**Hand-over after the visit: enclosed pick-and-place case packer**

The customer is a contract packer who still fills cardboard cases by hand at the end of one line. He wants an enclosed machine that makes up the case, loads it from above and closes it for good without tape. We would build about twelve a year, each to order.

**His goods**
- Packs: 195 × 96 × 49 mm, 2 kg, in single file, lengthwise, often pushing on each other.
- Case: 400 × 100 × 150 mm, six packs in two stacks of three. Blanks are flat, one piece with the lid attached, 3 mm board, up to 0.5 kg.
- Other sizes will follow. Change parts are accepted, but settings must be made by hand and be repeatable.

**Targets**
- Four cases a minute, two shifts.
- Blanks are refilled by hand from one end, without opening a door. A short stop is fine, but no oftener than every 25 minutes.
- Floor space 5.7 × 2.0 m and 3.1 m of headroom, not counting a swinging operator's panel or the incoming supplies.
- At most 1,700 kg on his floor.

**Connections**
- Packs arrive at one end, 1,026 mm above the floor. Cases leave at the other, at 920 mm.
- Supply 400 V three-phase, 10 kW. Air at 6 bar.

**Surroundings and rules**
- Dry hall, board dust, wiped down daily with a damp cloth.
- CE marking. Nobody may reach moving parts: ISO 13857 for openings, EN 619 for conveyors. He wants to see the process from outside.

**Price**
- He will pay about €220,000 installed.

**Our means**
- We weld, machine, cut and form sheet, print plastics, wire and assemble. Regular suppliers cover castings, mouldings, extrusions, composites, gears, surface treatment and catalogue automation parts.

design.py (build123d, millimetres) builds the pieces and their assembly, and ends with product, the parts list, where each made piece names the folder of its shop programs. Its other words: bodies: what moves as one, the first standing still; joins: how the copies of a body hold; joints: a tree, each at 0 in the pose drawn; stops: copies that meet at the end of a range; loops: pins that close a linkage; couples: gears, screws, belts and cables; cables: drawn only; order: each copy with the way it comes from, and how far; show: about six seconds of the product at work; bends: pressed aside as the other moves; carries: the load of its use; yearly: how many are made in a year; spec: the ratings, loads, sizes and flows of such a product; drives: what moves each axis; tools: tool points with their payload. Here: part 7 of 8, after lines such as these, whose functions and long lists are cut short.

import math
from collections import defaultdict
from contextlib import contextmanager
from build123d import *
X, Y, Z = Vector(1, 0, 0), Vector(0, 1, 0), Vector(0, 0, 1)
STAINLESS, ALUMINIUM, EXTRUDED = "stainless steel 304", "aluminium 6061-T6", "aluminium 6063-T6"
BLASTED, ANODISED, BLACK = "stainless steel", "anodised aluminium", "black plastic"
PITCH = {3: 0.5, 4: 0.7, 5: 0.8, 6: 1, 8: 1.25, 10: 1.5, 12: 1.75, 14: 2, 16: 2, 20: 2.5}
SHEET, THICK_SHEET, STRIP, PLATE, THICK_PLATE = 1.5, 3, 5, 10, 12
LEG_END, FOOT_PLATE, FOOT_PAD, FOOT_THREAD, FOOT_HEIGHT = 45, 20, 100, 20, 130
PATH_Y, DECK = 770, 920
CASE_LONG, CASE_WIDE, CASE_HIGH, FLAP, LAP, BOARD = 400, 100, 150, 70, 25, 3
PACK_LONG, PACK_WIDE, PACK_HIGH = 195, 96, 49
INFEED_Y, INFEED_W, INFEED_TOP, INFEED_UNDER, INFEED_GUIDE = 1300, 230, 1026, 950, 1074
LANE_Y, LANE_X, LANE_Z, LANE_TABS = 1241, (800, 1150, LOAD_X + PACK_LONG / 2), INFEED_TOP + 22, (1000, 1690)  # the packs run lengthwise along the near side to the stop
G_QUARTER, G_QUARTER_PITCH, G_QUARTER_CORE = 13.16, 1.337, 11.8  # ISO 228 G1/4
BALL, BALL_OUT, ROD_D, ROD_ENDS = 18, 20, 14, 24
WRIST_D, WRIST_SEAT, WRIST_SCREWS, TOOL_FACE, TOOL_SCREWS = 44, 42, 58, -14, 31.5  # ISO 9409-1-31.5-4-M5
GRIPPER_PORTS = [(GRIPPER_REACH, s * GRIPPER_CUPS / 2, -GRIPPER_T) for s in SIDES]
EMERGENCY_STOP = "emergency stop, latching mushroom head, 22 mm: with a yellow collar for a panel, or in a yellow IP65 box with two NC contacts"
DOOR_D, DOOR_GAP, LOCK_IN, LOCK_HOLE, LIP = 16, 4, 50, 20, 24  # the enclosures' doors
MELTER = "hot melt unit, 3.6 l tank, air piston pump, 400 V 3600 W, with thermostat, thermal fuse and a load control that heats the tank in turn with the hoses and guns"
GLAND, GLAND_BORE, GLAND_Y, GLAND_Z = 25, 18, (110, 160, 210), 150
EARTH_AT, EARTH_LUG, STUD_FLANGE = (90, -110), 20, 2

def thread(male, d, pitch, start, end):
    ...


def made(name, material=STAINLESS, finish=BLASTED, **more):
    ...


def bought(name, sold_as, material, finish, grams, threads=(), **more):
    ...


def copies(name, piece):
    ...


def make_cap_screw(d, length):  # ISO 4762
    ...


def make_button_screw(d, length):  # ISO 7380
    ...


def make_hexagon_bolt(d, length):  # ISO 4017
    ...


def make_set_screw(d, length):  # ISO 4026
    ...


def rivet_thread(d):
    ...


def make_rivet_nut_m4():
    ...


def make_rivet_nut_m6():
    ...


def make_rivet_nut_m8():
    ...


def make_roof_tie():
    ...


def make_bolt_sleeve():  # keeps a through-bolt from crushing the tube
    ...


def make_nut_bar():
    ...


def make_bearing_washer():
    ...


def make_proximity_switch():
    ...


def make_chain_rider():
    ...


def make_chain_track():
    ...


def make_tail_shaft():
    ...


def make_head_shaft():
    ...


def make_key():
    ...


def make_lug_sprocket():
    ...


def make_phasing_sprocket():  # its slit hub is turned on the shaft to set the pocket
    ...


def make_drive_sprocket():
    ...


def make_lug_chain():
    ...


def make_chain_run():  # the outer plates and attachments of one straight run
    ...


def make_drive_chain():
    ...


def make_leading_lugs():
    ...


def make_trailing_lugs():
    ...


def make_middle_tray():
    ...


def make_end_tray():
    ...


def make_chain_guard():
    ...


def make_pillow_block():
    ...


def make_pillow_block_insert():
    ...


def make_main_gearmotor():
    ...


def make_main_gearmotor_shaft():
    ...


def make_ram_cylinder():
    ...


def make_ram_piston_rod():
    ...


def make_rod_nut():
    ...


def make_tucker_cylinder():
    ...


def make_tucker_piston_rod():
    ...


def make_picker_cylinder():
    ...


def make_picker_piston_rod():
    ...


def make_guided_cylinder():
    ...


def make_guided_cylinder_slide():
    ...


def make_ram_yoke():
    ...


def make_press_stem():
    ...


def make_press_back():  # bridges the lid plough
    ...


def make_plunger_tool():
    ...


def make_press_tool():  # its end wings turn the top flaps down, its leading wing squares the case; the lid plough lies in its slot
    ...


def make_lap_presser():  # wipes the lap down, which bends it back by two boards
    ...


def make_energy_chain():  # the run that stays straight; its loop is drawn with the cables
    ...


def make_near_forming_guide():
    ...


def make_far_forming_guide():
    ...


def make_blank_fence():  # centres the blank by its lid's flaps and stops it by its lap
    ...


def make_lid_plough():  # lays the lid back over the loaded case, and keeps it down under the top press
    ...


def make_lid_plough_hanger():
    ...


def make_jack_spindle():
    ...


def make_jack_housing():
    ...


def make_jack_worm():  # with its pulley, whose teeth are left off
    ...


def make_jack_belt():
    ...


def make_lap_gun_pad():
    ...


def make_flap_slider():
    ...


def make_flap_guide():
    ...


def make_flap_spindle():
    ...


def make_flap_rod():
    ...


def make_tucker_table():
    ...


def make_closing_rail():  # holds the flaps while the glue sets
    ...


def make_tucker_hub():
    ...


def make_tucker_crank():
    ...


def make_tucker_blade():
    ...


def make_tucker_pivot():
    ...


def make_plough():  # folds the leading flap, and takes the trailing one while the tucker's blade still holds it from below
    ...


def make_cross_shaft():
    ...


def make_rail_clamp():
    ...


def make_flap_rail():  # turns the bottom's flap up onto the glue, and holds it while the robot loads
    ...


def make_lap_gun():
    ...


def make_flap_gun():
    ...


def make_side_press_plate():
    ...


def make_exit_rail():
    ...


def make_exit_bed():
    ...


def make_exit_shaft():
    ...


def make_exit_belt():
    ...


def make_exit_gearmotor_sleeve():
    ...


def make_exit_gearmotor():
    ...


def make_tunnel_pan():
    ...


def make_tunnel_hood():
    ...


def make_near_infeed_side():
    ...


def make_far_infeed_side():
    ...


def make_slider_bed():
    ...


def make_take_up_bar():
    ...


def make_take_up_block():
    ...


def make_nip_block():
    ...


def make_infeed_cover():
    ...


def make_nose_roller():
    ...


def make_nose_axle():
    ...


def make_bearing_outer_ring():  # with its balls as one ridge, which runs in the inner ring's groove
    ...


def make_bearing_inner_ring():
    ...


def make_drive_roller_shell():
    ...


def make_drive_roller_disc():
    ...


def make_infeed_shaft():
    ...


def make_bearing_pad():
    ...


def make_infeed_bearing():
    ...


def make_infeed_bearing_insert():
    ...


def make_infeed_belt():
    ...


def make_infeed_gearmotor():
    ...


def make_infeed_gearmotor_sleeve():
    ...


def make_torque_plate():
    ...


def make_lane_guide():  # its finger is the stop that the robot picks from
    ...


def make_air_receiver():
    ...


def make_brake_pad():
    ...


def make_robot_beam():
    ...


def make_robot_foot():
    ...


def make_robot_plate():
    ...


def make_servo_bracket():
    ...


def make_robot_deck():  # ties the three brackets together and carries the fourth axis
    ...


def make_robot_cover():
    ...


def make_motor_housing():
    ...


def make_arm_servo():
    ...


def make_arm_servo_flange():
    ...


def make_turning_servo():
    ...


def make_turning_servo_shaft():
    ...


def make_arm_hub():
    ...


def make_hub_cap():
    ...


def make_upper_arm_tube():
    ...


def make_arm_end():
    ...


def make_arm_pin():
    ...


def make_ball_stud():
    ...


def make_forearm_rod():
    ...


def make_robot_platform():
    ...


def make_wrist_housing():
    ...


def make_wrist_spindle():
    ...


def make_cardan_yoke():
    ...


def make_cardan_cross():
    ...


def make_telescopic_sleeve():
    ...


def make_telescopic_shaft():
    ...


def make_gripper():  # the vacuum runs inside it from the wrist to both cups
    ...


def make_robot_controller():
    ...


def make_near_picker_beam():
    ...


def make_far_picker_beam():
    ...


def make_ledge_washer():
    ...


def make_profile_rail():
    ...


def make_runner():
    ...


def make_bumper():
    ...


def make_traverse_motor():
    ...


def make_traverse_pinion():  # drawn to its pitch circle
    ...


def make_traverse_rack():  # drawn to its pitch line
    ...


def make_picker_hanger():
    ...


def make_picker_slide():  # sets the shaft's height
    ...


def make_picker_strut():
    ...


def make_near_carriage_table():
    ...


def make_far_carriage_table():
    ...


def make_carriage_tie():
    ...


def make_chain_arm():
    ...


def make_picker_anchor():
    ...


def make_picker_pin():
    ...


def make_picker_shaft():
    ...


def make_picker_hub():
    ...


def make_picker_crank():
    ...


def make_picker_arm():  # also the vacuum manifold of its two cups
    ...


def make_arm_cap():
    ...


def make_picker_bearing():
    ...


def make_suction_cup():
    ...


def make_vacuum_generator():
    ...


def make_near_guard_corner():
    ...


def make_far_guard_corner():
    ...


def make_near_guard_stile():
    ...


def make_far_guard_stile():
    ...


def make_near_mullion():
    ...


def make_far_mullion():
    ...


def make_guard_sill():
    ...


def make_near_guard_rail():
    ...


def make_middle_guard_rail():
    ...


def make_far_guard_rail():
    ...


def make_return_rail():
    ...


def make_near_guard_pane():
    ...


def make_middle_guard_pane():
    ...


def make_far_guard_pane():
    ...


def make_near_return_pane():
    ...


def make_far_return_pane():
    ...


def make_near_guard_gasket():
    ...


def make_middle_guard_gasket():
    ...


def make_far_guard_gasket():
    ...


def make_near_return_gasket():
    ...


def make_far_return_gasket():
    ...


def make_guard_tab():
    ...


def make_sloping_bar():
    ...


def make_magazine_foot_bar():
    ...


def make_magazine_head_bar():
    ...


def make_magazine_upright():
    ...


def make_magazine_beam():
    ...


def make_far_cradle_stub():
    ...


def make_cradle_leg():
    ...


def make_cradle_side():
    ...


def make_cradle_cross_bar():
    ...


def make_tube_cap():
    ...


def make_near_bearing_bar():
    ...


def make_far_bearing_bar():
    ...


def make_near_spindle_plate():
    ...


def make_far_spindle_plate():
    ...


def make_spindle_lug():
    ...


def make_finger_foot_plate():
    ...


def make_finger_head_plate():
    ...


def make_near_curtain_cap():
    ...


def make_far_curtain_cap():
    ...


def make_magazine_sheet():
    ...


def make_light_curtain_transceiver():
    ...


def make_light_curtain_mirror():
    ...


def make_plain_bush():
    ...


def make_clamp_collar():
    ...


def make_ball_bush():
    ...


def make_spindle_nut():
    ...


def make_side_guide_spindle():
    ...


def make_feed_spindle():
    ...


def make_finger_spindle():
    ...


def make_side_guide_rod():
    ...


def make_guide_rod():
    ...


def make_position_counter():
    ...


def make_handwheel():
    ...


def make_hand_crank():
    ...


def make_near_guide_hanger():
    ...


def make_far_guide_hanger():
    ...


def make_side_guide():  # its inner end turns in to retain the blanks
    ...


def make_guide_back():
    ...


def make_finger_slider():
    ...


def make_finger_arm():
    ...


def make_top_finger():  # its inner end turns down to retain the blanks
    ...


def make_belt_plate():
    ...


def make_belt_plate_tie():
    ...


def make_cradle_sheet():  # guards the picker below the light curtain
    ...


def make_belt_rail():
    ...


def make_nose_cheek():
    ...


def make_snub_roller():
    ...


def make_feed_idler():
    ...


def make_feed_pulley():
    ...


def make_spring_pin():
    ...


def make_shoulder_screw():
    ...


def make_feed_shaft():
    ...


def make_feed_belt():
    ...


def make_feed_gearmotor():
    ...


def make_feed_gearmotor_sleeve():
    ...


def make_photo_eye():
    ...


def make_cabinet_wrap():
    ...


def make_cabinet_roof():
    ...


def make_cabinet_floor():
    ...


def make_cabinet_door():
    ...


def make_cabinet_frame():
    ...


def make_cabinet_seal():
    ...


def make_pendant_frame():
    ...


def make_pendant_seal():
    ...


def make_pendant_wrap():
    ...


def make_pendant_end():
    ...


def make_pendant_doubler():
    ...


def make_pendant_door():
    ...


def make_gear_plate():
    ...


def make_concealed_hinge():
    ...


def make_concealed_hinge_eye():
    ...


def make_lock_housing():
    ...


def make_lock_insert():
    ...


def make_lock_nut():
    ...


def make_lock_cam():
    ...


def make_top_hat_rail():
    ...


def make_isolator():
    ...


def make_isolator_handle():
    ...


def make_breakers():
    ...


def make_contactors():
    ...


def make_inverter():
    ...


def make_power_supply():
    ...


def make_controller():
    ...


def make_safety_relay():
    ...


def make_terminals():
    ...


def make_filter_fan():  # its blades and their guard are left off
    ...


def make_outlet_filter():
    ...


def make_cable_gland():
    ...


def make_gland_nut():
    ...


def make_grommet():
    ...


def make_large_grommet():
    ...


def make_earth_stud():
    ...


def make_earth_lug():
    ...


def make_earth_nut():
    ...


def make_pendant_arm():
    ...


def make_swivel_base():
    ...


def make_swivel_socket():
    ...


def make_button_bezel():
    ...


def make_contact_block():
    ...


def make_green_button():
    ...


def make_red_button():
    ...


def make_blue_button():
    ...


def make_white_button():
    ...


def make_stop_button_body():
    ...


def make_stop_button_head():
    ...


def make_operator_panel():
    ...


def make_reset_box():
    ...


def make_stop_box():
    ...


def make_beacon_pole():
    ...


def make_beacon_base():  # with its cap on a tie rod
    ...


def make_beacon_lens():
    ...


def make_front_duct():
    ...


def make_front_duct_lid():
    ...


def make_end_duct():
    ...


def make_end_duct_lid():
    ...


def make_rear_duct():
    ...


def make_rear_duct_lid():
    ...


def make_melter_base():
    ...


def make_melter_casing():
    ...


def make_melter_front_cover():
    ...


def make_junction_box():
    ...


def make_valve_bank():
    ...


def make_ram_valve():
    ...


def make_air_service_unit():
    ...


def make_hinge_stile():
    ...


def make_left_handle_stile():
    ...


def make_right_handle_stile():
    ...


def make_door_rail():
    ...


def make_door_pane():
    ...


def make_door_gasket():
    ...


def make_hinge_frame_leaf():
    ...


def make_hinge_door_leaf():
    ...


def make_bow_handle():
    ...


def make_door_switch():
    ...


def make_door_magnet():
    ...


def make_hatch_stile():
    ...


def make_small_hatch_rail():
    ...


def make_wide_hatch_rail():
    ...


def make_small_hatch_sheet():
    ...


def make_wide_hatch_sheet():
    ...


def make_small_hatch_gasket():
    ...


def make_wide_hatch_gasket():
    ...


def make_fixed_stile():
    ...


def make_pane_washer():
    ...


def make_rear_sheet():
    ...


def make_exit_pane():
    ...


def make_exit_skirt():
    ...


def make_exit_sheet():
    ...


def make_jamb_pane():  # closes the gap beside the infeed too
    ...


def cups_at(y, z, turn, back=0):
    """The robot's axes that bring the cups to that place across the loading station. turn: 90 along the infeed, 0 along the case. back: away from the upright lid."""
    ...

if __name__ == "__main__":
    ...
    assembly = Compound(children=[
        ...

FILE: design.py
        *copies("Guard tab", make_guard_tab()),  # Guard tab
        *copies("Bolt sleeve", make_bolt_sleeve()),  # Bolt sleeve
        *copies("Grommet", make_grommet()),  # Grommet
        *copies("Chain track", make_chain_track()),  # Chain track
        *copies("Rivet nut M4", make_rivet_nut_m4()),  # Rivet nut M4
        *copies("Cap screw M4x16", make_cap_screw(4, 16)),  # Cap screw M4x16
        *copies("Proximity switch", make_proximity_switch()),  # Proximity switch
        *copies("Tail shaft", make_tail_shaft()),  # Tail shaft
        *copies("Phasing sprocket", make_phasing_sprocket()),  # Phasing sprocket
        *copies("Set screw M6x8", make_set_screw(6, 8)),  # Set screw M6x8
        *copies("Key", make_key()),  # Key
        *copies("Lug sprocket", make_lug_sprocket()),  # Lug sprocket
        *copies("Pillow block", make_pillow_block()),  # Pillow block
        *copies("Pillow block insert", make_pillow_block_insert()),  # Pillow block insert
        *copies("Bearing washer", make_bearing_washer()),  # Bearing washer
        *copies("Nut bar", make_nut_bar()),  # Nut bar
        *copies("Cap screw M14x55", make_cap_screw(14, 55)),  # Cap screw M14x55
        *copies("Head shaft", make_head_shaft()),  # Head shaft
        *copies("Drive sprocket", make_drive_sprocket()),  # Drive sprocket
        *copies("Hexagon bolt M8x100", make_hexagon_bolt(8, 100)),  # Hexagon bolt M8x100
        *copies("Lug chain", make_lug_chain()),  # Lug chain
        *copies("Chain run", make_chain_run()),  # Chain run
        *copies("Leading lugs", make_leading_lugs()),  # Leading lugs
        *copies("Cap screw M6x12", make_cap_screw(6, 12)),  # Cap screw M6x12
        *copies("Trailing lugs", make_trailing_lugs()),  # Trailing lugs
        *copies("Main gearmotor", make_main_gearmotor()),  # Main gearmotor
        *copies("Main gearmotor shaft", make_main_gearmotor_shaft()),  # Main gearmotor shaft
        *copies("Hexagon bolt M8x25", make_hexagon_bolt(8, 25)),  # Hexagon bolt M8x25
        *copies("Drive chain", make_drive_chain()),  # Drive chain
        *copies("Chain rider", make_chain_rider()),  # Chain rider
        *copies("Middle tray", make_middle_tray()),  # Middle tray
        *copies("Button screw M6x10", make_button_screw(6, 10)),  # Button screw M6x10
        *copies("End tray", make_end_tray()),  # End tray
        *copies("Rivet nut M6", make_rivet_nut_m6()),  # Rivet nut M6
        *copies("Button screw M6x25", make_button_screw(6, 25)),  # Button screw M6x25
        *copies("Chain guard", make_chain_guard()),  # Chain guard
        *copies("Lid plough hanger", make_lid_plough_hanger()),  # Lid plough hanger
        *copies("Lid plough", make_lid_plough()),  # Lid plough
        *copies("Lap gun pad", make_lap_gun_pad()),  # Lap gun pad
        *copies("Lap gun", make_lap_gun()),  # Lap gun
        *copies("Cap screw M5x30", make_cap_screw(5, 30)),  # Cap screw M5x30
        *copies("Photo-eye", make_photo_eye()),  # Photo-eye
        *copies("Ball bush", make_ball_bush()),  # Ball bush
        *copies("Cap screw M5x16", make_cap_screw(5, 16)),  # Cap screw M5x16
        *copies("Ram cylinder", make_ram_cylinder()),  # Ram cylinder
        *copies("Ram piston rod", make_ram_piston_rod()),  # Ram piston rod
        *copies("Rod nut", make_rod_nut()),  # Rod nut
        *copies("Ram yoke", make_ram_yoke()),  # Ram yoke
        *copies("Plunger tool", make_plunger_tool()),  # Plunger tool
        *copies("Guide rod", make_guide_rod()),  # Guide rod
        *copies("Energy chain", make_energy_chain()),  # Energy chain
        *copies("Cap screw M6x20", make_cap_screw(6, 20)),  # Cap screw M6x20
        *copies("Press stem", make_press_stem()),  # Press stem
        *copies("Press back", make_press_back()),  # Press back
        *copies("Press tool", make_press_tool()),  # Press tool
        *copies("Lap presser", make_lap_presser()),  # Lap presser
        *copies("Button screw M4x12", make_button_screw(4, 12)),  # Button screw M4x12
        *copies("Near forming guide", make_near_forming_guide()),  # Near forming guide
        *copies("Blank fence", make_blank_fence()),  # Blank fence
        *copies("Far forming guide", make_far_forming_guide()),  # Far forming guide
        *copies("Flap slider", make_flap_slider()),  # Flap slider
        *copies("Spindle nut", make_spindle_nut()),  # Spindle nut

        *copies("Flap guide", make_flap_guide()),  # Flap guide
        *copies("Flap rod", make_flap_rod()),  # Flap rod
        *copies("Plain bush", make_plain_bush()),  # Plain bush
        *copies("Flap spindle", make_flap_spindle()),  # Flap spindle
        *copies("Clamp collar", make_clamp_collar()),  # Clamp collar
        *copies("Handwheel", make_handwheel()),  # Handwheel
        *copies("Plough", make_plough()),  # Plough
        *copies("Closing rail", make_closing_rail()),  # Closing rail
        *copies("Tucker hub", make_tucker_hub()),  # Tucker hub
        *copies("Tucker crank", make_tucker_crank()),  # Tucker crank
        *copies("Tucker blade", make_tucker_blade()),  # Tucker blade
        *copies("Tucker pivot", make_tucker_pivot()),  # Tucker pivot
        *copies("Tucker cylinder", make_tucker_cylinder()),  # Tucker cylinder
        *copies("Tucker piston rod", make_tucker_piston_rod()),  # Tucker piston rod
        *copies("Shoulder screw", make_shoulder_screw()),  # Shoulder screw
        *copies("Flap gun", make_flap_gun()),  # Flap gun
        *copies("Guided cylinder", make_guided_cylinder()),  # Guided cylinder
        *copies("Guided cylinder slide", make_guided_cylinder_slide()),  # Guided cylinder slide
        *copies("Cap screw M6x40", make_cap_screw(6, 40)),  # Cap screw M6x40
        *copies("Side press plate", make_side_press_plate()),  # Side press plate
        *copies("Exit shaft", make_exit_shaft()),  # Exit shaft
        *copies("Feed pulley", make_feed_pulley()),  # Feed pulley
        *copies("Spring pin", make_spring_pin()),  # Spring pin
        *copies("Exit rail", make_exit_rail()),  # Exit rail
        *copies("Exit bed", make_exit_bed()),  # Exit bed
        *copies("Feed idler", make_feed_idler()),  # Feed idler
        *copies("Exit belt", make_exit_belt()),  # Exit belt
        *copies("Exit gearmotor", make_exit_gearmotor()),  # Exit gearmotor
        *copies("Exit gearmotor sleeve", make_exit_gearmotor_sleeve()),  # Exit gearmotor sleeve
        *copies("Cap screw M8x40", make_cap_screw(8, 40)),  # Cap screw M8x40
        *copies("Cap screw M3x5", make_cap_screw(3, 5)),  # Cap screw M3x5
        *copies("Slider bed", make_slider_bed()),  # Slider bed
        *copies("Infeed shaft", make_infeed_shaft()),  # Infeed shaft
        *copies("Drive roller shell", make_drive_roller_shell()),  # Drive roller shell
        *copies("Drive roller disc", make_drive_roller_disc()),  # Drive roller disc
        *copies("Near infeed side", make_near_infeed_side()),  # Near infeed side
        *copies("Far infeed side", make_far_infeed_side()),  # Far infeed side
        *copies("Take-up block", make_take_up_block()),  # Take-up block
        *copies("Bearing pad", make_bearing_pad()),  # Bearing pad
        *copies("Infeed bearing", make_infeed_bearing()),  # Infeed bearing
        *copies("Infeed bearing insert", make_infeed_bearing_insert()),  # Infeed bearing insert
        *copies("Cap screw M10x25", make_cap_screw(10, 25)),  # Cap screw M10x25
        *copies("Nose roller", make_nose_roller()),  # Nose roller
        *copies("Nose axle", make_nose_axle()),  # Nose axle
        *copies("Bearing outer ring", make_bearing_outer_ring()),  # Bearing outer ring
        *copies("Bearing inner ring", make_bearing_inner_ring()),  # Bearing inner ring
        *copies("Nip block", make_nip_block()),  # Nip block
        *copies("Take-up bar", make_take_up_bar()),  # Take-up bar
        *copies("Rivet nut M8", make_rivet_nut_m8()),  # Rivet nut M8
        *copies("Infeed belt", make_infeed_belt()),  # Infeed belt
        *copies("Infeed gearmotor", make_infeed_gearmotor()),  # Infeed gearmotor
        *copies("Infeed gearmotor sleeve", make_infeed_gearmotor_sleeve()),  # Infeed gearmotor sleeve
        *copies("Torque plate", make_torque_plate()),  # Torque plate
        *copies("Infeed cover", make_infeed_cover()),  # Infeed cover
        *copies("Brake pad", make_brake_pad()),  # Brake pad
        *copies("Ledge washer", make_ledge_washer()),  # Ledge washer
        *copies("Near picker beam", make_near_picker_beam()),  # Near picker beam
        *copies("Far picker beam", make_far_picker_beam()),  # Far picker beam
        *copies("Profile rail", make_profile_rail()),  # Profile rail
        *copies("Runner", make_runner()),  # Runner
        *copies("Bumper", make_bumper()),  # Bumper
        *copies("Picker shaft", make_picker_shaft()),  # Picker shaft
        *copies("Picker arm", make_picker_arm()),  # Picker arm
        *copies("Picker hub", make_picker_hub()),  # Picker hub
        *copies("Arm cap", make_arm_cap()),  # Arm cap
        *copies("Picker bearing", make_picker_bearing()),  # Picker bearing
        *copies("Carriage tie", make_carriage_tie()),  # Carriage tie
        *copies("Picker hanger", make_picker_hanger()),  # Picker hanger
        *copies("Near carriage table", make_near_carriage_table()),  # Near carriage table
        *copies("Far carriage table", make_far_carriage_table()),  # Far carriage table
        *copies("Chain arm", make_chain_arm()),  # Chain arm
        *copies("Picker anchor", make_picker_anchor()),  # Picker anchor
        *copies("Picker crank", make_picker_crank()),  # Picker crank
        *copies("Picker cylinder", make_picker_cylinder()),  # Picker cylinder
        *copies("Picker piston rod", make_picker_piston_rod()),  # Picker piston rod
        *copies("Picker pin", make_picker_pin()),  # Picker pin
        *copies("Suction cup", make_suction_cup()),  # Suction cup
        *copies("Vacuum generator", make_vacuum_generator()),  # Vacuum generator
        *copies("Traverse motor", make_traverse_motor()),  # Traverse motor
        *copies("Roof tie", make_roof_tie()),  # Roof tie
        *copies("Jamb pane", make_jamb_pane()),  # Jamb pane
        *copies("Pane washer", make_pane_washer()),  # Pane washer
        *copies("Guard sill", make_guard_sill()),  # Guard sill
        *copies("Middle guard pane", make_middle_guard_pane()),  # Middle guard pane
        *copies("Middle guard gasket", make_middle_guard_gasket()),  # Middle guard gasket
        *copies("Middle guard rail", make_middle_guard_rail()),  # Middle guard rail
        *copies("Near mullion", make_near_mullion()),  # Near mullion
        *copies("Near guard pane", make_near_guard_pane()),  # Near guard pane
        *copies("Near guard gasket", make_near_guard_gasket()),  # Near guard gasket
        *copies("Near guard rail", make_near_guard_rail()),  # Near guard rail
        *copies("Near guard corner", make_near_guard_corner()),  # Near guard corner
        *copies("Near return pane", make_near_return_pane()),  # Near return pane
        *copies("Near return gasket", make_near_return_gasket()),  # Near return gasket
        *copies("Return rail", make_return_rail()),  # Return rail
        *copies("Near guard stile", make_near_guard_stile()),  # Near guard stile
        *copies("Far mullion", make_far_mullion()),  # Far mullion
        *copies("Far guard pane", make_far_guard_pane()),  # Far guard pane
        *copies("Far guard gasket", make_far_guard_gasket()),  # Far guard gasket
        *copies("Far guard rail", make_far_guard_rail()),  # Far guard rail
        *copies("Far guard corner", make_far_guard_corner()),  # Far guard corner
        *copies("Far return pane", make_far_return_pane()),  # Far return pane
        *copies("Far return gasket", make_far_return_gasket()),  # Far return gasket
        *copies("Far guard stile", make_far_guard_stile()),  # Far guard stile
        *copies("Button screw M6x35", make_button_screw(6, 35)),  # Button screw M6x35
        *copies("Sloping bar", make_sloping_bar()),  # Sloping bar
        *copies("Magazine foot bar", make_magazine_foot_bar()),  # Magazine foot bar
        *copies("Magazine head bar", make_magazine_head_bar()),  # Magazine head bar
        *copies("Magazine upright", make_magazine_upright()),  # Magazine upright
        *copies("Near curtain cap", make_near_curtain_cap()),  # Near curtain cap
        *copies("Near spindle plate", make_near_spindle_plate()),  # Near spindle plate
        *copies("Spindle lug", make_spindle_lug()),  # Spindle lug
        *copies("Cradle leg", make_cradle_leg()),  # Cradle leg
        *copies("Tube cap", make_tube_cap()),  # Tube cap
        *copies("Cradle side", make_cradle_side()),  # Cradle side
        *copies("Near bearing bar", make_near_bearing_bar()),  # Near bearing bar
        *copies("Magazine sheet", make_magazine_sheet()),  # Magazine sheet
        *copies("Magazine beam", make_magazine_beam()),  # Magazine beam
        *copies("Cradle cross bar", make_cradle_cross_bar()),  # Cradle cross bar
        *copies("Far curtain cap", make_far_curtain_cap()),  # Far curtain cap
        *copies("Far spindle plate", make_far_spindle_plate()),  # Far spindle plate
        *copies("Far cradle stub", make_far_cradle_stub()),  # Far cradle stub
        *copies("Far bearing bar", make_far_bearing_bar()),  # Far bearing bar
        *copies("Finger foot plate", make_finger_foot_plate()),  # Finger foot plate
        *copies("Finger head plate", make_finger_head_plate()),  # Finger head plate
        *copies("Finger slider", make_finger_slider()),  # Finger slider
        *copies("Finger arm", make_finger_arm()),  # Finger arm
        *copies("Guide back", make_guide_back()),  # Guide back
        *copies("Top finger", make_top_finger()),  # Top finger
        *copies("Finger spindle", make_finger_spindle()),  # Finger spindle
        *copies("Hand crank", make_hand_crank()),  # Hand crank
        *copies("Belt plate", make_belt_plate()),  # Belt plate
        *copies("Belt plate tie", make_belt_plate_tie()),  # Belt plate tie
        *copies("Feed shaft", make_feed_shaft()),  # Feed shaft
        *copies("Feed gearmotor", make_feed_gearmotor()),  # Feed gearmotor
        *copies("Feed gearmotor sleeve", make_feed_gearmotor_sleeve()),  # Feed gearmotor sleeve
        *copies("Belt rail", make_belt_rail()),  # Belt rail
        *copies("Feed belt", make_feed_belt()),  # Feed belt
        *copies("Nose cheek", make_nose_cheek()),  # Nose cheek
        *copies("Feed spindle", make_feed_spindle()),  # Feed spindle
        *copies("Near guide hanger", make_near_guide_hanger()),  # Near guide hanger
        *copies("Side guide", make_side_guide()),  # Side guide
        *copies("Side guide spindle", make_side_guide_spindle()),  # Side guide spindle
        *copies("Far guide hanger", make_far_guide_hanger()),  # Far guide hanger
        *copies("Side guide rod", make_side_guide_rod()),  # Side guide rod
        *copies("Cradle sheet", make_cradle_sheet()),  # Cradle sheet
        *copies("Light curtain transceiver", make_light_curtain_transceiver()),  # Light curtain transceiver
        *copies("Light curtain mirror", make_light_curtain_mirror()),  # Light curtain mirror
        *copies("Cabinet wrap", make_cabinet_wrap()),  # Cabinet wrap
        *copies("Cabinet floor", make_cabinet_floor()),  # Cabinet floor
        *copies("Cabinet roof", make_cabinet_roof()),  # Cabinet roof
        *copies("Gear plate", make_gear_plate()),  # Gear plate
        *copies("Cabinet frame", make_cabinet_frame()),  # Cabinet frame
        *copies("Concealed hinge", make_concealed_hinge()),  # Concealed hinge
        *copies("Concealed hinge eye", make_concealed_hinge_eye()),  # Concealed hinge eye
        *copies("Top-hat rail", make_top_hat_rail()),  # Top-hat rail
        *copies("Power supply", make_power_supply()),  # Power supply
        *copies("Controller", make_controller()),  # Controller
        *copies("Safety relay", make_safety_relay()),  # Safety relay
        *copies("Terminals", make_terminals()),  # Terminals
        *copies("Filter fan", make_filter_fan()),  # Filter fan
        *copies("Outlet filter", make_outlet_filter()),  # Outlet filter
        *copies("Cable gland", make_cable_gland()),  # Cable gland
        *copies("Gland nut", make_gland_nut()),  # Gland nut
        *copies("Earth stud", make_earth_stud()),  # Earth stud
        *copies("Earth lug", make_earth_lug()),  # Earth lug
        *copies("Earth nut", make_earth_nut()),  # Earth nut
        *copies("Cabinet door", make_cabinet_door()),  # Cabinet door
        *copies("Cabinet seal", make_cabinet_seal()),  # Cabinet seal
        *copies("Lock housing", make_lock_housing()),  # Lock housing
        *copies("Lock insert", make_lock_insert()),  # Lock insert
        *copies("Lock nut", make_lock_nut()),  # Lock nut
        *copies("Lock cam", make_lock_cam()),  # Lock cam
        *copies("Breakers", make_breakers()),  # Breakers
        *copies("Contactors", make_contactors()),  # Contactors
        *copies("Inverter", make_inverter()),  # Inverter
        *copies("Swivel base", make_swivel_base()),  # Swivel base
        *copies("Swivel socket", make_swivel_socket()),  # Swivel socket
        *copies("Pendant arm", make_pendant_arm()),  # Pendant arm
        *copies("Pendant wrap", make_pendant_wrap()),  # Pendant wrap
        *copies("Pendant end", make_pendant_end()),  # Pendant end
        *copies("Pendant doubler", make_pendant_doubler()),  # Pendant doubler
        *copies("Pendant frame", make_pendant_frame()),  # Pendant frame
        *copies("Pendant door", make_pendant_door()),  # Pendant door
        *copies("Pendant seal", make_pendant_seal()),  # Pendant seal
        *copies("Button bezel", make_button_bezel()),  # Button bezel
        *copies("Green button", make_green_button()),  # Green button
        *copies("Contact block", make_contact_block()),  # Contact block
        *copies("White button", make_white_button()),  # White button
        *copies("Red button", make_red_button()),  # Red button
        *copies("Blue button", make_blue_button()),  # Blue button
        *copies("Stop button body", make_stop_button_body()),  # Stop button body
        *copies("Stop button head", make_stop_button_head()),  # Stop button head
        *copies("Operator panel", make_operator_panel()),  # Operator panel
        *copies("Reset box", make_reset_box()),  # Reset box
        *copies("Beacon pole", make_beacon_pole()),  # Beacon pole
        *copies("Beacon base", make_beacon_base()),  # Beacon base
        *copies("Beacon lens", make_beacon_lens()),  # Beacon lens
        *copies("Melter base", make_melter_base()),  # Melter base
        *copies("Melter casing", make_melter_casing()),  # Melter casing
        *copies("Melter front cover", make_melter_front_cover()),  # Melter front cover
        *copies("Junction box", make_junction_box()),  # Junction box
        *copies("Valve bank", make_valve_bank()),  # Valve bank
        *copies("Ram valve", make_ram_valve()),  # Ram valve
        *copies("Air service unit", make_air_service_unit()),  # Air service unit
        *copies("Front duct", make_front_duct()),  # Front duct
        *copies("Front duct lid", make_front_duct_lid()),  # Front duct lid
        *copies("Rear duct", make_rear_duct()),  # Rear duct
        *copies("Large grommet", make_large_grommet()),  # Large grommet
        *copies("Rear duct lid", make_rear_duct_lid()),  # Rear duct lid
        *copies("End duct", make_end_duct()),  # End duct
        *copies("End duct lid", make_end_duct_lid()),  # End duct lid
        *copies("Small hatch sheet", make_small_hatch_sheet()),  # Small hatch sheet
        *copies("Small hatch gasket", make_small_hatch_gasket()),  # Small hatch gasket
        *copies("Small hatch rail", make_small_hatch_rail()),  # Small hatch rail
        *copies("Hatch stile", make_hatch_stile()),  # Hatch stile
        *copies("Wide hatch sheet", make_wide_hatch_sheet()),  # Wide hatch sheet
        *copies("Wide hatch gasket", make_wide_hatch_gasket()),  # Wide hatch gasket
        *copies("Wide hatch rail", make_wide_hatch_rail()),  # Wide hatch rail
        *copies("Door switch", make_door_switch()),  # Door switch
        *copies("Door pane", make_door_pane()),  # Door pane
        *copies("Door gasket", make_door_gasket()),  # Door gasket
        *copies("Door rail", make_door_rail()),  # Door rail
        *copies("Hinge stile", make_hinge_stile()),  # Hinge stile
        *copies("Left handle stile", make_left_handle_stile()),  # Left handle stile
        *copies("Bow handle", make_bow_handle()),  # Bow handle
        *copies("Door magnet", make_door_magnet()),  # Door magnet
        *copies("Hinge frame leaf", make_hinge_frame_leaf()),  # Hinge frame leaf
        *copies("Hinge door leaf", make_hinge_door_leaf()),  # Hinge door leaf
        *copies("Right handle stile", make_right_handle_stile()),  # Right handle stile
        *copies("Fixed stile", make_fixed_stile()),  # Fixed stile
        *copies("Exit pane", make_exit_pane()),  # Exit pane
        *copies("Rear sheet", make_rear_sheet()),  # Rear sheet
        *copies("Exit sheet", make_exit_sheet()),  # Exit sheet
        *copies("Exit skirt", make_exit_skirt()),  # Exit skirt
        *copies("Isolator", make_isolator()),  # Isolator
        *copies("Isolator handle", make_isolator_handle()),  # Isolator handle
        *copies("Tunnel pan", make_tunnel_pan()),  # Tunnel pan
        *copies("Tunnel hood", make_tunnel_hood()),  # Tunnel hood
        *copies("Stop box", make_stop_box()),  # Stop box
        *copies("Tucker table", make_tucker_table()),  # Tucker table
        *copies("Cross shaft", make_cross_shaft()),  # Cross shaft
        *copies("Robot beam", make_robot_beam()),  # Robot beam
        *copies("Robot foot", make_robot_foot()),  # Robot foot
        *copies("Jack housing", make_jack_housing()),  # Jack housing
        *copies("Jack worm", make_jack_worm()),  # Jack worm
        *copies("Jack spindle", make_jack_spindle()),  # Jack spindle
        *copies("Jack belt", make_jack_belt()),  # Jack belt
        *copies("Position counter", make_position_counter()),  # Position counter
        *copies("Flap rail", make_flap_rail()),  # Flap rail
        *copies("Rail clamp", make_rail_clamp()),  # Rail clamp
        *copies("Lane guide", make_lane_guide()),  # Lane guide
        *copies("Air receiver", make_air_receiver()),  # Air receiver
        *copies("Picker slide", make_picker_slide()),  # Picker slide
        *copies("Picker strut", make_picker_strut()),  # Picker strut
        *copies("Traverse pinion", make_traverse_pinion()),  # Traverse pinion
        *copies("Traverse rack", make_traverse_rack()),  # Traverse rack
        *copies("Robot plate", make_robot_plate()),  # Robot plate
        *copies("Servo bracket", make_servo_bracket()),  # Servo bracket
        *copies("Robot deck", make_robot_deck()),  # Robot deck
        *copies("Turning servo", make_turning_servo()),  # Turning servo
        *copies("Turning servo shaft", make_turning_servo_shaft()),  # Turning servo shaft
        *copies("Arm servo", make_arm_servo()),  # Arm servo
        *copies("Arm servo flange", make_arm_servo_flange()),  # Arm servo flange
        *copies("Robot cover", make_robot_cover()),  # Robot cover
        *copies("Motor housing", make_motor_housing()),  # Motor housing
        *copies("Arm hub", make_arm_hub()),  # Arm hub
        *copies("Upper arm tube", make_upper_arm_tube()),  # Upper arm tube
        *copies("Cap screw M6x90", make_cap_screw(6, 90)),  # Cap screw M6x90
        *copies("Hub cap", make_hub_cap()),  # Hub cap
        *copies("Robot platform", make_robot_platform()),  # Robot platform
        *copies("Wrist housing", make_wrist_housing()),  # Wrist housing
        *copies("Wrist spindle", make_wrist_spindle()),  # Wrist spindle
        *copies("Forearm rod", make_forearm_rod()),  # Forearm rod
        *copies("Ball stud", make_ball_stud()),  # Ball stud
        *copies("Cardan yoke", make_cardan_yoke()),  # Cardan yoke
        *copies("Cardan cross", make_cardan_cross()),  # Cardan cross
        *copies("Telescopic sleeve", make_telescopic_sleeve()),  # Telescopic sleeve
        *copies("Telescopic shaft", make_telescopic_shaft()),  # Telescopic shaft
        *copies("Gripper", make_gripper()),  # Gripper
        *copies("Snub roller", make_snub_roller()),  # Snub roller
        *copies("Robot controller", make_robot_controller()),  # Robot controller
        *copies("Arm end", make_arm_end()),  # Arm end
        *copies("Arm pin", make_arm_pin()),  # Arm pin
    ])

HALF_INDEX = 180  # degrees of the head shaft
PICK_Z, CARRY_Z, PLACE_Z = INFEED_TOP + PACK_HIGH, INFEED_GUIDE + PACK_HIGH + 8, DECK + BOARD + PACK_HIGH + 3
ROUND_LID = [(1100, CARRY_Z, 90, 90), (900, CARRY_Z, 30, 70)]  # a pack's way round the upright lid; at its first place the robot lets the next case pass
ARM_SERVO = "servo actuator 400 V 0.6 kW with planetary gearbox 31:1, 40 N m, 100 N m peak, brake 1.4 N m and absolute encoder"
TURNING_SERVO = "servo actuator 400 V 0.2 kW with planetary gearbox 16:1, 6 N m, 15 N m peak, absolute encoder, shaft 14 with cross hole"
LINK_ROD = "carbon fibre link rod 14 x 800 with two preloaded ball joints, ball 18 on an M6 stud, 45 degrees each way"
CARDAN = "telescopic shaft with two universal joints to DIN 808, 45 degrees each, bores 14, 390 to 675 between centres"
ROTARY_UNION = "flanged rotary union for vacuum, G1/4, with two sealed ball bearings and a face O-ring"
RACK_SET = "rack and pinion servo drive, module 2: motor 400 V 0.4 kW, 1.3 N m, 3000 rpm, with brake and encoder, planetary gearbox 10:1, pinion of 20 teeth, rack 20 x 20 x 800"
SCREW_JACK = "self-locking worm gearbox that climbs a fixed lead screw 25 x 5, 1 mm a turn, 5 kN, with T5 pulley"
COUNTER = "mechanical position counter, 4 mm a turn, hollow shaft 12 with clamp ring"
HOUSED_BEARING = "sealed insert ball bearing, 30 mm bore, 19.5 kN, in a plummer block or a two-bolt flange"
EXIT_MOTOR = "worm gear motor 24 V 90 W, 420 rpm, 1.5 N m, hollow shaft 16 with cross hole"
FEED_MOTOR = "worm gear motor 24 V 20 W, 10 rpm, 8 N m, hollow shaft 16 with cross hole"
WHITE, CARBON = "#e9e4d8 paint", "carbon fibre"


def load_pack(y, *others):
    path = [(*ROUND_LID[0], 0.4), *[(LANE_Y, z, 90, 0.15) for z in (CARRY_Z, PICK_Z, CARRY_Z)], *[(*where, 0.15) for where in ROUND_LID], (y, CARRY_Z, 0, 0.15),
            *[(y, z, 0, 0.12) for z in ((CARRY_Z + PLACE_Z) / 2, PLACE_Z, (CARRY_Z + PLACE_Z) / 2, CARRY_Z)], (*ROUND_LID[1], 0.15)]
    return [{"move": cups_at(*where) | other, "seconds": seconds} for (*where, seconds), other in zip(path, [*others, *[{}] * len(path)])]


product = {
    "name": "Top-loading case packer with delta robot",
    "yearly": 12,
    "pieces": dict([
        made("Corner post"),
        made("Foot plate"),
        made("Pendant cap"),
        made("Rear corner post"),
        made("Post cap"),
        made("Cross member"),
        made("Head cross member"),
        made("Long rail"),
        made("Front tie rail"),
        made("Beam post"),
        made("Rear tie rail"),
        made("Rear post"),
        made("Door head rail"),
        made("Door post"),
        made("Exit post"),
        made("Rear exit post"),
        made("Jamb"),
        made("Jamb tie"),
        bought("Foot nut", "ISO4035 M20", "stainless steel A2", BLASTED, 36),
        bought("Levelling foot", "levelling foot M20 x 100, base 100, stainless, 2000 kg", "stainless steel", BLASTED, 750, [thread(True, FOOT_THREAD, 2.5, (0, 0, 32), (0, 0, FOOT_HEIGHT))]),
        made("Bed beam"),
        made("Tapped block"),
        made("Tail beam"),
        made("Rear door post"),
        made("Rider plate"),
        made("Beam ledge"),
        made("Track bearer"),
        made("Deck rail"),
        made("Station table"),
        made("Rail spacer"),
        made("Press pedestal"),
        made("Plough post"),
        made("Plough"),
        made("Forming post"),
        made("Forming rib"),
        made("Near forming guide"),
        made("Far forming guide"),
        made("Flap guide base"),
        made("Near flap lug"),
        made("Far flap lug"),
        made("Bridge column"),
        made("Motor shelf"),
        made("Infeed foot"),
        made("Brake block"),
        made("Brake hanger"),
        made("Brake flange"),
        made("Near picker beam"),
        made("Far picker beam"),
        made("Frame stub"),
        made("Ram column"),
        made("Lower ram shelf"),
        made("Upper ram shelf"),
        made("Roof valve plate"),
        made("Melter bearer"),
        made("Melter plate"),
        made("Valve plate"),
        made("Duct bracket"),
        made("Guard tab"),
        made("Hatch tab"),
        made("Bolt sleeve"),
        bought("Grommet", "push-in cable grommet for a 20 mm hole", "rubber EPDM", "black rubber", 3),
        made("Chain track", "HDPE", "green plastic"),
        bought("Rivet nut M4", "blind rivet nut M4, small countersunk head, stainless", "stainless steel A2", BLASTED, 1.3, rivet_thread(4)),
        made("Tail shaft"),
        bought("Key", "parallel key DIN6885 A 8 x 7 x 32, steel C45", "steel C45", "bright steel", 13),
        bought("Lug sprocket", "sprocket 12B-1, 32 teeth, bore 30, keyway 8", "steel C45", "steel", 3100),
        bought("Phasing sprocket", "sprocket 12B-1, 32 teeth, with slit clamp hub 30 and its screws, 250 N m", "steel C45", "steel", 3100),
        made("Nut bar"),
        bought("Bearing washer", "ISO7089 M14", "stainless steel A2", BLASTED, 9),
        bought("Chain rider", "chain rider for 12B-1, UHMW polyethylene with two M8 steel inserts", "HDPE", "green plastic", 70),
        bought("Proximity switch", "inductive proximity switch 30 x 30 x 60, range 15 mm, factor 1 on stainless steel, 24 V, PNP, M12 plug", "PBT", "orange plastic", 90),
        bought("Pillow block", HOUSED_BEARING, "cast iron", "grey paint", 1160),
        bought("Pillow block insert", HOUSED_BEARING, "bearing steel 100Cr6", "bright steel", 140),
        made("Head shaft"),
        bought("Drive sprocket", "sprocket 12B-1, 19 teeth, bore 30, keyway 8", "steel C45", "steel", 1450),
        bought("Lug chain", "roller chain 12B-1, 256 pitches, with a top attachment every 32", "steel", "grey steel", 3900),
        bought("Chain run", "roller chain 12B-1, 256 pitches, with a top attachment every 32", "steel", "steel", 1100),
        made("Leading lugs"),
        made("Trailing lugs"),
        bought("Main gearmotor", "worm gear motor 0.75 kW 400 V, 30:1, with brake, torque limiter and encoder", "aluminium", "#8d98a3 paint", 19500),
        bought("Main gearmotor shaft", "worm gear motor 0.75 kW 400 V, 30:1, with brake, torque limiter and encoder", "steel C45", "bright steel", 900),
        bought("Drive chain", "roller chain 12B-1, simplex, 92 pitches", "steel", "grey steel", 2100),
        made("Middle tray"),
        made("End tray"),
        made("Chain guard"),
        made("Lid plough hanger"),
        made("Lid plough"),
        bought("Photo-eye", "diffuse photoelectric sensor 24 V, PNP, M8 plug", "ABS", "blue plastic", 40),
        bought("Lap gun", "hot melt manifold gun with six nozzles at 68, solenoid and sensor, 230 V 600 W", "aluminium", "dark grey paint", 3300),
        made("Lap gun pad"),
        made("Blank fence"),
        made("Lap presser", "stainless spring steel 301", flexible=True),
        bought("Ball bush", "flanged linear ball bush LMF20UU, with wipers", "bearing steel", "bright steel", 180),
        bought("Ram cylinder", "ISO air cylinder 40 x 320, 754 N at 6 bar, with pilot check valves and reed switches", "aluminium", ANODISED, 1300),
        bought("Ram piston rod", "ISO air cylinder 40 x 320, 754 N at 6 bar, with pilot check valves and reed switches", "chromed steel C45", "chrome", 680, [thread(True, 12, 1.25, (0, 0, 30), (0, 0, 54))]),
        bought("Rod nut", "ISO4035 M12x1.25", "stainless steel A2", BLASTED, 8),
        made("Ram yoke", threads=[thread(False, 12, 1.25, (0, 0, THICK_PLATE), (0, 0, 0))]),
        made("Plunger tool"),
        bought("Energy chain", "energy chain 50 x 22, pitch 35, radius 70", "PA6-GF30", BLACK, 520),
        made("Press stem"),
        made("Press back"),
        made("Press tool"),
        made("Flap slider", ALUMINIUM, ANODISED),
        bought("Spindle nut", "lead screw Tr16 x 4 with flanged bronze nut, end turned to 12", "bronze", "bronze", 170),
        made("Flap guide", EXTRUDED, ANODISED),
        bought("Flap rod", "hardened stainless shaft 20 h6 x 260, end tapped M8", "stainless steel", "chrome", 630),
        bought("Plain bush", "flanged plain bush 16 x 18 x 9, flange 24, plastic", "acetal", "dark grey plastic", 1),
        bought("Flap spindle", "lead screw Tr16 x 4 with flanged bronze nut, end turned to 12", "stainless steel", "bright steel", 380),
        bought("Clamp collar", "slit clamp collar 16 x 32 x 11 with its screw", "stainless steel", BLASTED, 50),
        bought("Handwheel", "solid disc handwheel 100, bore 12, steel hub", "bakelite", BLACK, 190),
        made("Closing rail"),
        made("Tucker hub"),
        made("Tucker crank"),
        made("Tucker blade"),
        bought("Tucker pivot", "shoulder screw 16 x 60, M12, ISO 7379, stainless", "stainless steel", BLASTED, 140, [thread(True, 12, 1.75, (0, 0, 0), (0, 0, -18))]),
        bought("Tucker cylinder", "ISO air cylinder 32 x 100, 483 N at 6 bar, with eyes, flow controls and reed switches", "aluminium", ANODISED, 680),
        bought("Tucker piston rod", "ISO air cylinder 32 x 100, 483 N at 6 bar, with eyes, flow controls and reed switches", "chromed steel C45", "chrome", 290),
        bought("Shoulder screw", "shoulder screw 10 x 20, M8, ISO 7379, stainless", "stainless steel", BLASTED, 25, [thread(True, 8, 1.25, (0, 0, 0), (0, 0, -13))]),
        bought("Flap gun", "hot melt gun with two nozzles, solenoid and sensor, 230 V 150 W", "aluminium", "dark grey paint", 850),
        bought("Guided cylinder", "guided air cylinder 32 x 100, twin 20 mm rods, 483 N at 6 bar, with pilot-operated check valves and reed switches", "aluminium", ANODISED, 1700),
        bought("Guided cylinder slide", "guided air cylinder 32 x 100, twin 20 mm rods, 483 N at 6 bar, with pilot-operated check valves and reed switches", "chromed steel C45", "chrome", 1300),
        made("Side press plate", ALUMINIUM, ANODISED),
        made("Exit rail", ALUMINIUM, ANODISED),
        made("Exit shaft"),
        made("Exit bed", "HDPE", "white plastic"),
        bought("Exit belt", "polyurethane flat belt 16 x 3, welded endless, 2210 long", "TPU", "#ded8bd plastic", 130),
        bought("Exit gearmotor", EXIT_MOTOR, "zinc", "zinc steel", 1400),
        bought("Exit gearmotor sleeve", EXIT_MOTOR, "steel", "bright steel", 90),
        made("Nip block", ALUMINIUM, ANODISED),
        made("Infeed cover"),
        made("Slider bed"),
        made("Infeed shaft"),
        made("Drive roller shell"),
        made("Drive roller disc"),
        made("Near infeed side"),
        made("Far infeed side"),
        made("Take-up block"),
        made("Bearing pad"),
        bought("Infeed bearing", "two-bolt flange with sealed insert ball bearing, 20 mm bore, 12.8 kN", "cast iron", "grey paint", 400),
        bought("Infeed bearing insert", "two-bolt flange with sealed insert ball bearing, 20 mm bore, 12.8 kN", "bearing steel 100Cr6", "bright steel", 65),
        made("Nose roller", ALUMINIUM, ANODISED),
        made("Nose axle"),
        bought("Bearing outer ring", "deep groove ball bearing 6901-2RS, 12 x 24 x 6, sealed on both sides", "bearing steel", "bright steel", 8),
        bought("Bearing inner ring", "deep groove ball bearing 6901-2RS, 12 x 24 x 6, sealed on both sides", "bearing steel", "bright steel", 3),
        made("Take-up bar"),
        bought("Rivet nut M8", "blind rivet nut M8, small countersunk head, stainless", "stainless steel A2", BLASTED, 5.2, rivet_thread(8)),
        bought("Infeed belt", "polyurethane conveyor belt 215 x 2.5, spliced in place", "TPU", "#e6e3d3 plastic", 3100),
        bought("Infeed gearmotor", "worm gear motor 0.18 kW 400 V, 20:1, hollow shaft 20 with clamp", "aluminium", "#8d98a3 paint", 6300),
        bought("Infeed gearmotor sleeve", "worm gear motor 0.18 kW 400 V, 20:1, hollow shaft 20 with clamp", "steel", "bright steel", 330),
        made("Torque plate"),
        bought("Rivet nut M6", "blind rivet nut M6, small countersunk head, stainless", "stainless steel A2", BLASTED, 3.7, rivet_thread(6)),
        bought("Brake pad", "rubber-faced pressure pad 40 x 30, steel core tapped M12x1.25", "steel", "black rubber", 110, [thread(False, 12, 1.25, (0, 0, 0), (0, 0, 26))]),
        bought("Profile rail", "profile rail 20, 894 long, with two sealed carriages, 17.8 kN", "steel", "bright steel", 1900),
        bought("Runner", "profile rail 20, 894 long, with two sealed carriages, 17.8 kN", "steel", "steel", 300),
        bought("Bumper", "polyurethane stop block 20 x 36 x 26", "TPU", BLACK, 22),
        made("Picker shaft"),
        made("Picker arm"),
        made("Picker hub"),
        made("Arm cap"),
        bought("Picker bearing", HOUSED_BEARING, "cast iron", "grey paint", 800),
        made("Carriage tie"),
        made("Picker hanger"),
        made("Near carriage table"),
        made("Far carriage table"),
        made("Chain arm"),
        made("Picker anchor"),
        made("Picker crank"),
        bought("Picker cylinder", "ISO air cylinder 50 x 100, 1178 N at 6 bar, with eyes, flow controls and reed switches", "aluminium", ANODISED, 1350),
        bought("Picker piston rod", "ISO air cylinder 50 x 100, 1178 N at 6 bar, with eyes, flow controls and reed switches", "chromed steel C45", "chrome", 720),
        bought("Suction cup", "bellows suction cup 50 mm, 1.5 folds, polyurethane, on a 60 mm stem, G1/4 male, 66 N", "TPU", "blue rubber", 65, [thread(True, G_QUARTER, G_QUARTER_PITCH, (0, 0, 0), (0, 0, -8))]),
        bought("Vacuum generator", "in-line vacuum ejector with filter and switch, G1/4 male, 6 mm tube", "PA6", BLACK, 30, [thread(True, G_QUARTER, G_QUARTER_PITCH, (0, 0, 0), (0, 0, -8))]),
        bought("Ledge washer", "large washer 8.4 x 24, ISO 7093", "stainless steel A2", BLASTED, 6),
        bought("Picker pin", "shoulder screw 16 x 25, M12, ISO 7379, stainless", "stainless steel", BLASTED, 90, [thread(True, 12, 1.75, (0, 0, 0), (0, 0, -18))]),
        bought("Traverse motor", RACK_SET, "aluminium", "#8fa5b5 paint", 3400),
        bought("Traverse rack", RACK_SET, "steel C45", "blackened steel", 2200),
        bought("Traverse pinion", RACK_SET, "steel C45", "blackened steel", 390),
        made("Picker slide"),
        made("Picker strut"),
        made("Tucker table"),
        made("Cross shaft"),
        made("Rail clamp"),
        made("Flap rail"),
        made("Lane guide"),
        bought("Jack housing", SCREW_JACK, "aluminium", WHITE, 2300),
        bought("Jack worm", SCREW_JACK, "steel", "blackened steel", 470),
        bought("Jack spindle", SCREW_JACK, "steel", "bright steel", 2300, [thread(True, FOOT_THREAD, PITCH[FOOT_THREAD], (0, 0, 1), (0, 0, FOOT_PLATE))]),
        bought("Jack belt", "toothed belt 16 T5, 2170 long, joined endless", "TPU", "black rubber", 85),
        bought("Position counter", COUNTER, "PA6", "#b5502a plastic", 45),
        made("Snub roller", "acetal (POM)", "white plastic"),
        bought("Air receiver", "air receiver 1.4 l, 10 bar, with M10 stud", "aluminium", "#2f3d4a paint", 1100, [thread(True, 10, PITCH[10], (0, 0, 0), (0, 0, 8))]),
        bought("Robot controller", "robot controller with five servo drivers, 400 V 2.4 kW, 2 A and 6 A peak an axis, brake outputs and safe torque off", "aluminium", "dark grey paint", 8500),
        made("Robot beam", finish=WHITE),
        made("Robot foot", finish=WHITE),
        made("Robot plate", ALUMINIUM, WHITE),
        made("Servo bracket", ALUMINIUM, WHITE),
        made("Robot deck", ALUMINIUM, WHITE),
        made("Robot cover", "ABS", "#e9e4d8 plastic"),
        made("Motor housing", "PA12", "#e9e4d8 plastic"),
        bought("Arm servo", ARM_SERVO, "aluminium", "black paint", 4700),
        bought("Arm servo flange", ARM_SERVO, "steel", "bright steel", 600),
        bought("Turning servo", TURNING_SERVO, "aluminium", "black paint", 1700),
        bought("Turning servo shaft", TURNING_SERVO, "steel", "bright steel", 90),
        made("Arm hub", ALUMINIUM, "dark grey anodised aluminium"),
        made("Hub cap", "PA12", BLACK),
        made("Arm end", "aluminium 7075-T6", "black anodised aluminium"),
        made("Arm pin"),
        bought("Upper arm tube", "carbon fibre tube 50 x 46, 250 long", CARBON, BLACK, 115),
        bought("Ball stud", LINK_ROD, "stainless steel", "bright steel", 35, [thread(True, 6, PITCH[6], (0, 0, -BALL_OUT), (0, 0, -BALL_OUT - 14))]),
        bought("Forearm rod", LINK_ROD, CARBON, BLACK, 70),
        made("Robot platform", ALUMINIUM, ANODISED),

        bought("Wrist housing", ROTARY_UNION, "aluminium", ANODISED, 170, [thread(False, G_QUARTER, G_QUARTER_PITCH, (WRIST_D / 2 + 3, 0, 21), (WRIST_D / 2 - 5, 0, 21))]),
        bought("Wrist spindle", ROTARY_UNION, "stainless steel", "bright steel", 160),
        bought("Cardan yoke", CARDAN, "aluminium", ANODISED, 45),
        bought("Cardan cross", CARDAN, "steel", "bright steel", 20),
        bought("Telescopic sleeve", CARDAN, "aluminium", "#6b5a4e paint", 220),
        bought("Telescopic shaft", CARDAN, "aluminium", "#6b5a4e paint", 190),
        made("Gripper", "PA12", "white plastic", threads=[thread(False, G_QUARTER, G_QUARTER_PITCH, port, Vector(port) + Z * 8) for port in GRIPPER_PORTS]),
        made("Roof tie", ALUMINIUM, ANODISED),
        made("Guard sill", EXTRUDED, ANODISED),
        made("Middle guard pane", "PC", "clear"),
        bought("Middle guard gasket", "EPDM glazing channel 8 x 14 for 5 mm, 2.6 m", "rubber EPDM", "black rubber", 150),
        made("Middle guard rail", EXTRUDED, ANODISED),
        made("Near mullion", EXTRUDED, ANODISED),
        made("Near guard pane", "PC", "clear"),
        bought("Near guard gasket", "EPDM glazing channel 8 x 14 for 5 mm, 1.8 m", "rubber EPDM", "black rubber", 105),
        made("Near guard rail", EXTRUDED, ANODISED),
        made("Near guard corner", EXTRUDED, ANODISED),
        made("Near return pane", "PC", "clear"),
        bought("Near return gasket", "EPDM glazing channel 8 x 14 for 5 mm, 1.5 m", "rubber EPDM", "black rubber", 85),
        made("Return rail", EXTRUDED, ANODISED),
        made("Near guard stile", EXTRUDED, ANODISED),
        made("Far mullion", EXTRUDED, ANODISED),
        made("Far guard pane", "PC", "clear"),
        bought("Far guard gasket", "EPDM glazing channel 8 x 14 for 5 mm, 1.7 m", "rubber EPDM", "black rubber", 100),
        made("Far guard rail", EXTRUDED, ANODISED),
        made("Far guard corner", EXTRUDED, ANODISED),
        made("Far return pane", "PC", "clear"),
        bought("Far return gasket", "EPDM glazing channel 8 x 14 for 5 mm, 1.2 m", "rubber EPDM", "black rubber", 65),
        made("Far guard stile", EXTRUDED, ANODISED),
        made("Sloping bar"),
        made("Magazine foot bar"),
        made("Magazine head bar"),
        made("Magazine upright"),
        made("Mounting lug"),
        made("Near curtain cap"),
        made("Near spindle plate"),
        made("Spindle lug"),
        made("Cradle leg"),
        made("Tube cap"),
        made("Cradle side"),
        made("Near bearing bar"),
        made("Sheet tab"),
        made("Magazine sheet"),
        made("Magazine beam"),
        made("Cradle cross bar"),
        made("Far curtain cap"),
        made("Far spindle plate"),
        made("Far cradle stub"),
        made("Far bearing bar"),
        made("Finger foot plate"),
        made("Finger head plate"),
        made("Finger slider"),
        made("Finger arm"),
        made("Top finger"),
        bought("Guide rod", "hardened stainless shaft 20 h6 x 740, end tapped M8", "stainless steel", "chrome", 1780),
        bought("Finger spindle", "lead screw Tr16 x 4 with flanged bronze nut, end turned to 12", "stainless steel", "bright steel", 920),
        bought("Hand crank", "balanced hand crank 110, bore 12, steel hub", "PA6-GF30", BLACK, 150),
        made("Belt plate", ALUMINIUM, ANODISED),
        made("Belt plate tie", ALUMINIUM, ANODISED),
        made("Feed pulley", ALUMINIUM, ANODISED),
        made("Feed shaft"),
        bought("Feed gearmotor", FEED_MOTOR, "zinc", "zinc steel", 950),
        bought("Feed gearmotor sleeve", FEED_MOTOR, "steel", "bright steel", 90),
        bought("Spring pin", "spring pin 5 x 32, ISO 8752, stainless", "stainless spring steel 301", BLASTED, 3),
        made("Belt rail", "HDPE", "white plastic"),
        made("Feed idler", "acetal (POM)", "white plastic"),
        bought("Feed belt", "polyurethane flat belt 16 x 3, welded endless", "TPU", "#ded8bd plastic", 70),
        made("Nose cheek", ALUMINIUM, ANODISED),
        made("Cradle sheet"),
        made("Cabinet frame"),
        made("Pendant frame"),
        bought("Cabinet seal", "self-adhesive EPDM foam door seal 4.5 x 8 with corner pieces, 1.9 m", "foam", "black rubber", 25),
        bought("Pendant seal", "self-adhesive EPDM foam door seal 4.5 x 8 with corner pieces, 1.2 m", "foam", "black rubber", 16),
        bought("Feed spindle", "lead screw Tr16 x 4 with flanged bronze nut, end turned to 12", "stainless steel", "bright steel", 950),
        made("Near guide hanger", ALUMINIUM, ANODISED),
        made("Guide back"),
        made("Side guide"),
        bought("Side guide spindle", "lead screw Tr16 x 4 with flanged bronze nut, end turned to 12", "stainless steel", "bright steel", 1620),
        made("Far guide hanger", ALUMINIUM, ANODISED),
        bought("Side guide rod", "hardened stainless shaft 20 h6 x 1260, end tapped M8", "stainless steel", "chrome", 3050),
        bought("Light curtain transceiver", "safety light curtain, type 4, 30 mm, 850 long, active unit with teach-in fixed blanking of three zones, 24 V 6 W", "aluminium", "#56606e paint", 3200),
        bought("Light curtain mirror", "passive mirror column for a safety light curtain, 850 long", "aluminium", "#56606e paint", 1600),
        made("Cabinet wrap"),
        made("Cabinet floor"),
        made("Cabinet roof"),
        bought("Concealed hinge", "weld-on concealed enclosure hinge, 110 degrees, stainless", STAINLESS, BLASTED, 20),
        bought("Concealed hinge eye", "weld-on concealed enclosure hinge, 110 degrees, stainless", STAINLESS, BLASTED, 8),
        made("Gear plate"),
        bought("Top-hat rail", "top-hat rail 35 x 7.5 x 500, EN 60715", "steel", "zinc steel", 170),
        bought("Power supply", "power supply 230 V to 24 V 20 A, 480 W", "aluminium", "aluminium", 900),
        bought("Controller", "PLC 24 V with 40 inputs, 24 outputs, counter, fieldbus and two 8 A motor modules with a load supply of their own", "PC-ABS", "dark grey plastic", 1300),
        bought("Safety relay", "safety relay 24 V, four two-channel inputs, four 8 A safety contacts, manual reset", "PA6", "yellow plastic", 300),
        bought("Terminals", "terminal blocks 2.5 mm2, 16 ways with earth", "PA6", "grey plastic", 200),
        bought("Filter fan", "enclosure filter fan 230 V 6 W, 55 m3/h, IP54, for a 124 x 124 cut-out", "ABS", "light grey plastic", 450),
        bought("Outlet filter", "enclosure outlet grille with filter mat, IP54, for a 124 x 124 cut-out", "ABS", "light grey plastic", 150),
        bought("Cable gland", "cable gland M25x1.5", "PA6", "grey plastic", 20, [thread(True, GLAND, 1.5, (0, 0, 0), (0, 0, -9))]),
        bought("Gland nut", "gland lock nut M25x1.5", "PA6", "grey plastic", 4, [thread(False, GLAND, 1.5, (0, 0, 0), (0, 0, 6))]),
        bought("Earth stud", "flanged earthing weld stud M6 x 12, stainless", STAINLESS, BLASTED, 5, [thread(True, 6, 1, (0, 0, STUD_FLANGE), (0, 0, STUD_FLANGE + 12))]),
        bought("Earth lug", "crimp ring terminal M6, 2.5 to 6 mm2", "copper", "tin", 2),
        bought("Earth nut", "ISO7040 M6", "stainless steel A2", BLASTED, 3),
        made("Cabinet door"),
        bought("Lock housing", "quarter-turn enclosure lock, double bit, with spring detent", "zinc", "chrome", 35, [thread(True, LOCK_HOLE, 1.5, (0, 0, -SHEET), (0, 0, -16))]),
        bought("Lock insert", "quarter-turn enclosure lock, double bit, with spring detent", "zinc", "chrome", 15),
        bought("Lock nut", "thin nut M20x1.5 for an enclosure lock", "steel", "zinc steel", 10, [thread(False, LOCK_HOLE, 1.5, (0, 0, 0), (0, 0, 5))]),
        bought("Lock cam", "flat tongue 45 x 18 for an enclosure lock", "steel", "zinc steel", 18),
        bought("Breakers", "circuit breakers, 400 V: 3 x 20 A main, 3 x 13 A and 3 x 10 A branches, 2 x 10 A control", "PA6", "white plastic", 1320),
        bought("Contactors", "two safety contactors in series, 400 V 12 A, coils 24 V", "PA6", "dark grey plastic", 650),
        bought("Inverter", "frequency inverter 400 V 0.75 kW, 2.3 A, 4 A peak, with brake output and encoder input", "PC-ABS", "dark grey plastic", 1200),
        bought("Swivel base", "weld-on swivel coupling for 48.3 mm support arm, with friction brake and stops", STAINLESS, "polished stainless steel", 900),
        bought("Swivel socket", "weld-on swivel coupling for 48.3 mm support arm, with friction brake and stops", STAINLESS, "polished stainless steel", 800),
        made("Pendant arm", STAINLESS, "polished stainless steel"),
        made("Pendant wrap"),
        made("Pendant end"),
        made("Pendant doubler"),
        made("Pendant door"),
        bought("Button bezel", "push button head with legend holder, 22 mm, spring return", "PA6", BLACK, 45),
        bought("Green button", "push button head with legend holder, 22 mm, spring return", "PC", "#12a085 plastic", 4),
        bought("Contact block", "clamp collar for a 22 mm operator, with one NO and two positive-opening NC contacts, 24 V 3 A", "PA6", "dark grey plastic", 35),
        bought("White button", "push button head with legend holder, 22 mm, spring return", "PC", "white plastic", 4),
        bought("Red button", "push button head with legend holder, 22 mm, spring return", "PC", "red plastic", 4),
        bought("Blue button", "push button head with legend holder, 22 mm, spring return", "PC", "#1e86d0 plastic", 4),
        bought("Stop button body", EMERGENCY_STOP, "PA6", "yellow plastic", 60),
        bought("Stop button head", EMERGENCY_STOP, "PA6", "red plastic", 15),
        bought("Operator panel", "text operator panel 24 V with membrane keys and brass inserts", "ABS", "#c9ccc4 plastic", 450),
        bought("Reset box", "push button station, one key, 24 V, with two glands", "ABS", "dark grey plastic", 140),
        bought("Beacon pole", "signal beacon 24 V 2 W, green, on a pole", "aluminium", ANODISED, 190),
        bought("Beacon base", "signal beacon 24 V 2 W, green, on a pole", "PA6", BLACK, 70),
        bought("Beacon lens", "signal beacon 24 V 2 W, green, on a pole", "PC", "#0bb56e plastic", 90),
        bought("Melter base", MELTER, "steel", "#b9b29c paint", 4600),
        bought("Melter casing", MELTER, "steel", "#2b2e37 paint", 39700),
        bought("Melter front cover", MELTER, "steel", "#2f6c92 paint", 1200),
        bought("Junction box", "fieldbus I/O box 24 V, 40 inputs and 24 outputs of 0.5 A, with window", "PC", "#dcdfe2 plastic", 1500),
        bought("Valve bank", "valve terminal, eight 5/2 and 5/3 solenoid valves, one of them dual-pressure with a second supply port, 24 V 8 W", "aluminium", "#474e5e paint", 2400),
        bought("Ram valve", "in-line 5/3 air valve with solenoids, 24 V 3 W", "aluminium", "aluminium", 230),
        bought("Air service unit", "air service unit G1/2: lockable shut-off, filter regulator with gauge, dump valve 24 V, and a branch with a lockable regulator and gauge, set to 0.5 bar", "aluminium", "#3f7fb0 paint", 2000),
        bought("Front duct", "steel cable trunking 60 x 60 with clip-on lid, 2065 long", "galvanised steel", "zinc steel", 2900),
        bought("Front duct lid", "steel cable trunking 60 x 60 with clip-on lid, 2065 long", "galvanised steel", "zinc steel", 1350),
        bought("Rear duct", "steel cable trunking 150 x 130 with clip-on lid, 2910 long", "galvanised steel", "zinc steel", 9300),
        bought("Large grommet", "push-in cable grommet for a 60 mm hole", "rubber EPDM", "black rubber", 8),
        bought("Rear duct lid", "steel cable trunking 150 x 130 with clip-on lid, 2910 long", "galvanised steel", "zinc steel", 3950),
        bought("End duct", "steel cable trunking 60 x 60 with clip-on lid, 1300 long", "galvanised steel", "zinc steel", 1950),
        bought("End duct lid", "steel cable trunking 60 x 60 with clip-on lid, 1300 long", "galvanised steel", "zinc steel", 900),
        made("Small hatch sheet"),
        bought("Small hatch gasket", "EPDM glazing channel 8 x 14 for 1.5 mm, 1.3 m", "rubber EPDM", "black rubber", 140),
        made("Small hatch rail", EXTRUDED, ANODISED),
        made("Hatch stile", EXTRUDED, ANODISED),
        made("Wide hatch sheet"),
        bought("Wide hatch gasket", "EPDM glazing channel 8 x 14 for 1.5 mm, 2.5 m", "rubber EPDM", "black rubber", 270),
        made("Wide hatch rail", EXTRUDED, ANODISED),
        bought("Door switch", "coded magnetic safety switch, two channels, 24 V, 30 N holding, rated as a door stop", "PBT", "red plastic", 70),
        made("Door pane", "PC", "clear"),
        bought("Door gasket", "EPDM glazing channel 8 x 14 for 5 mm, 3.3 m", "rubber EPDM", "black rubber", 190),
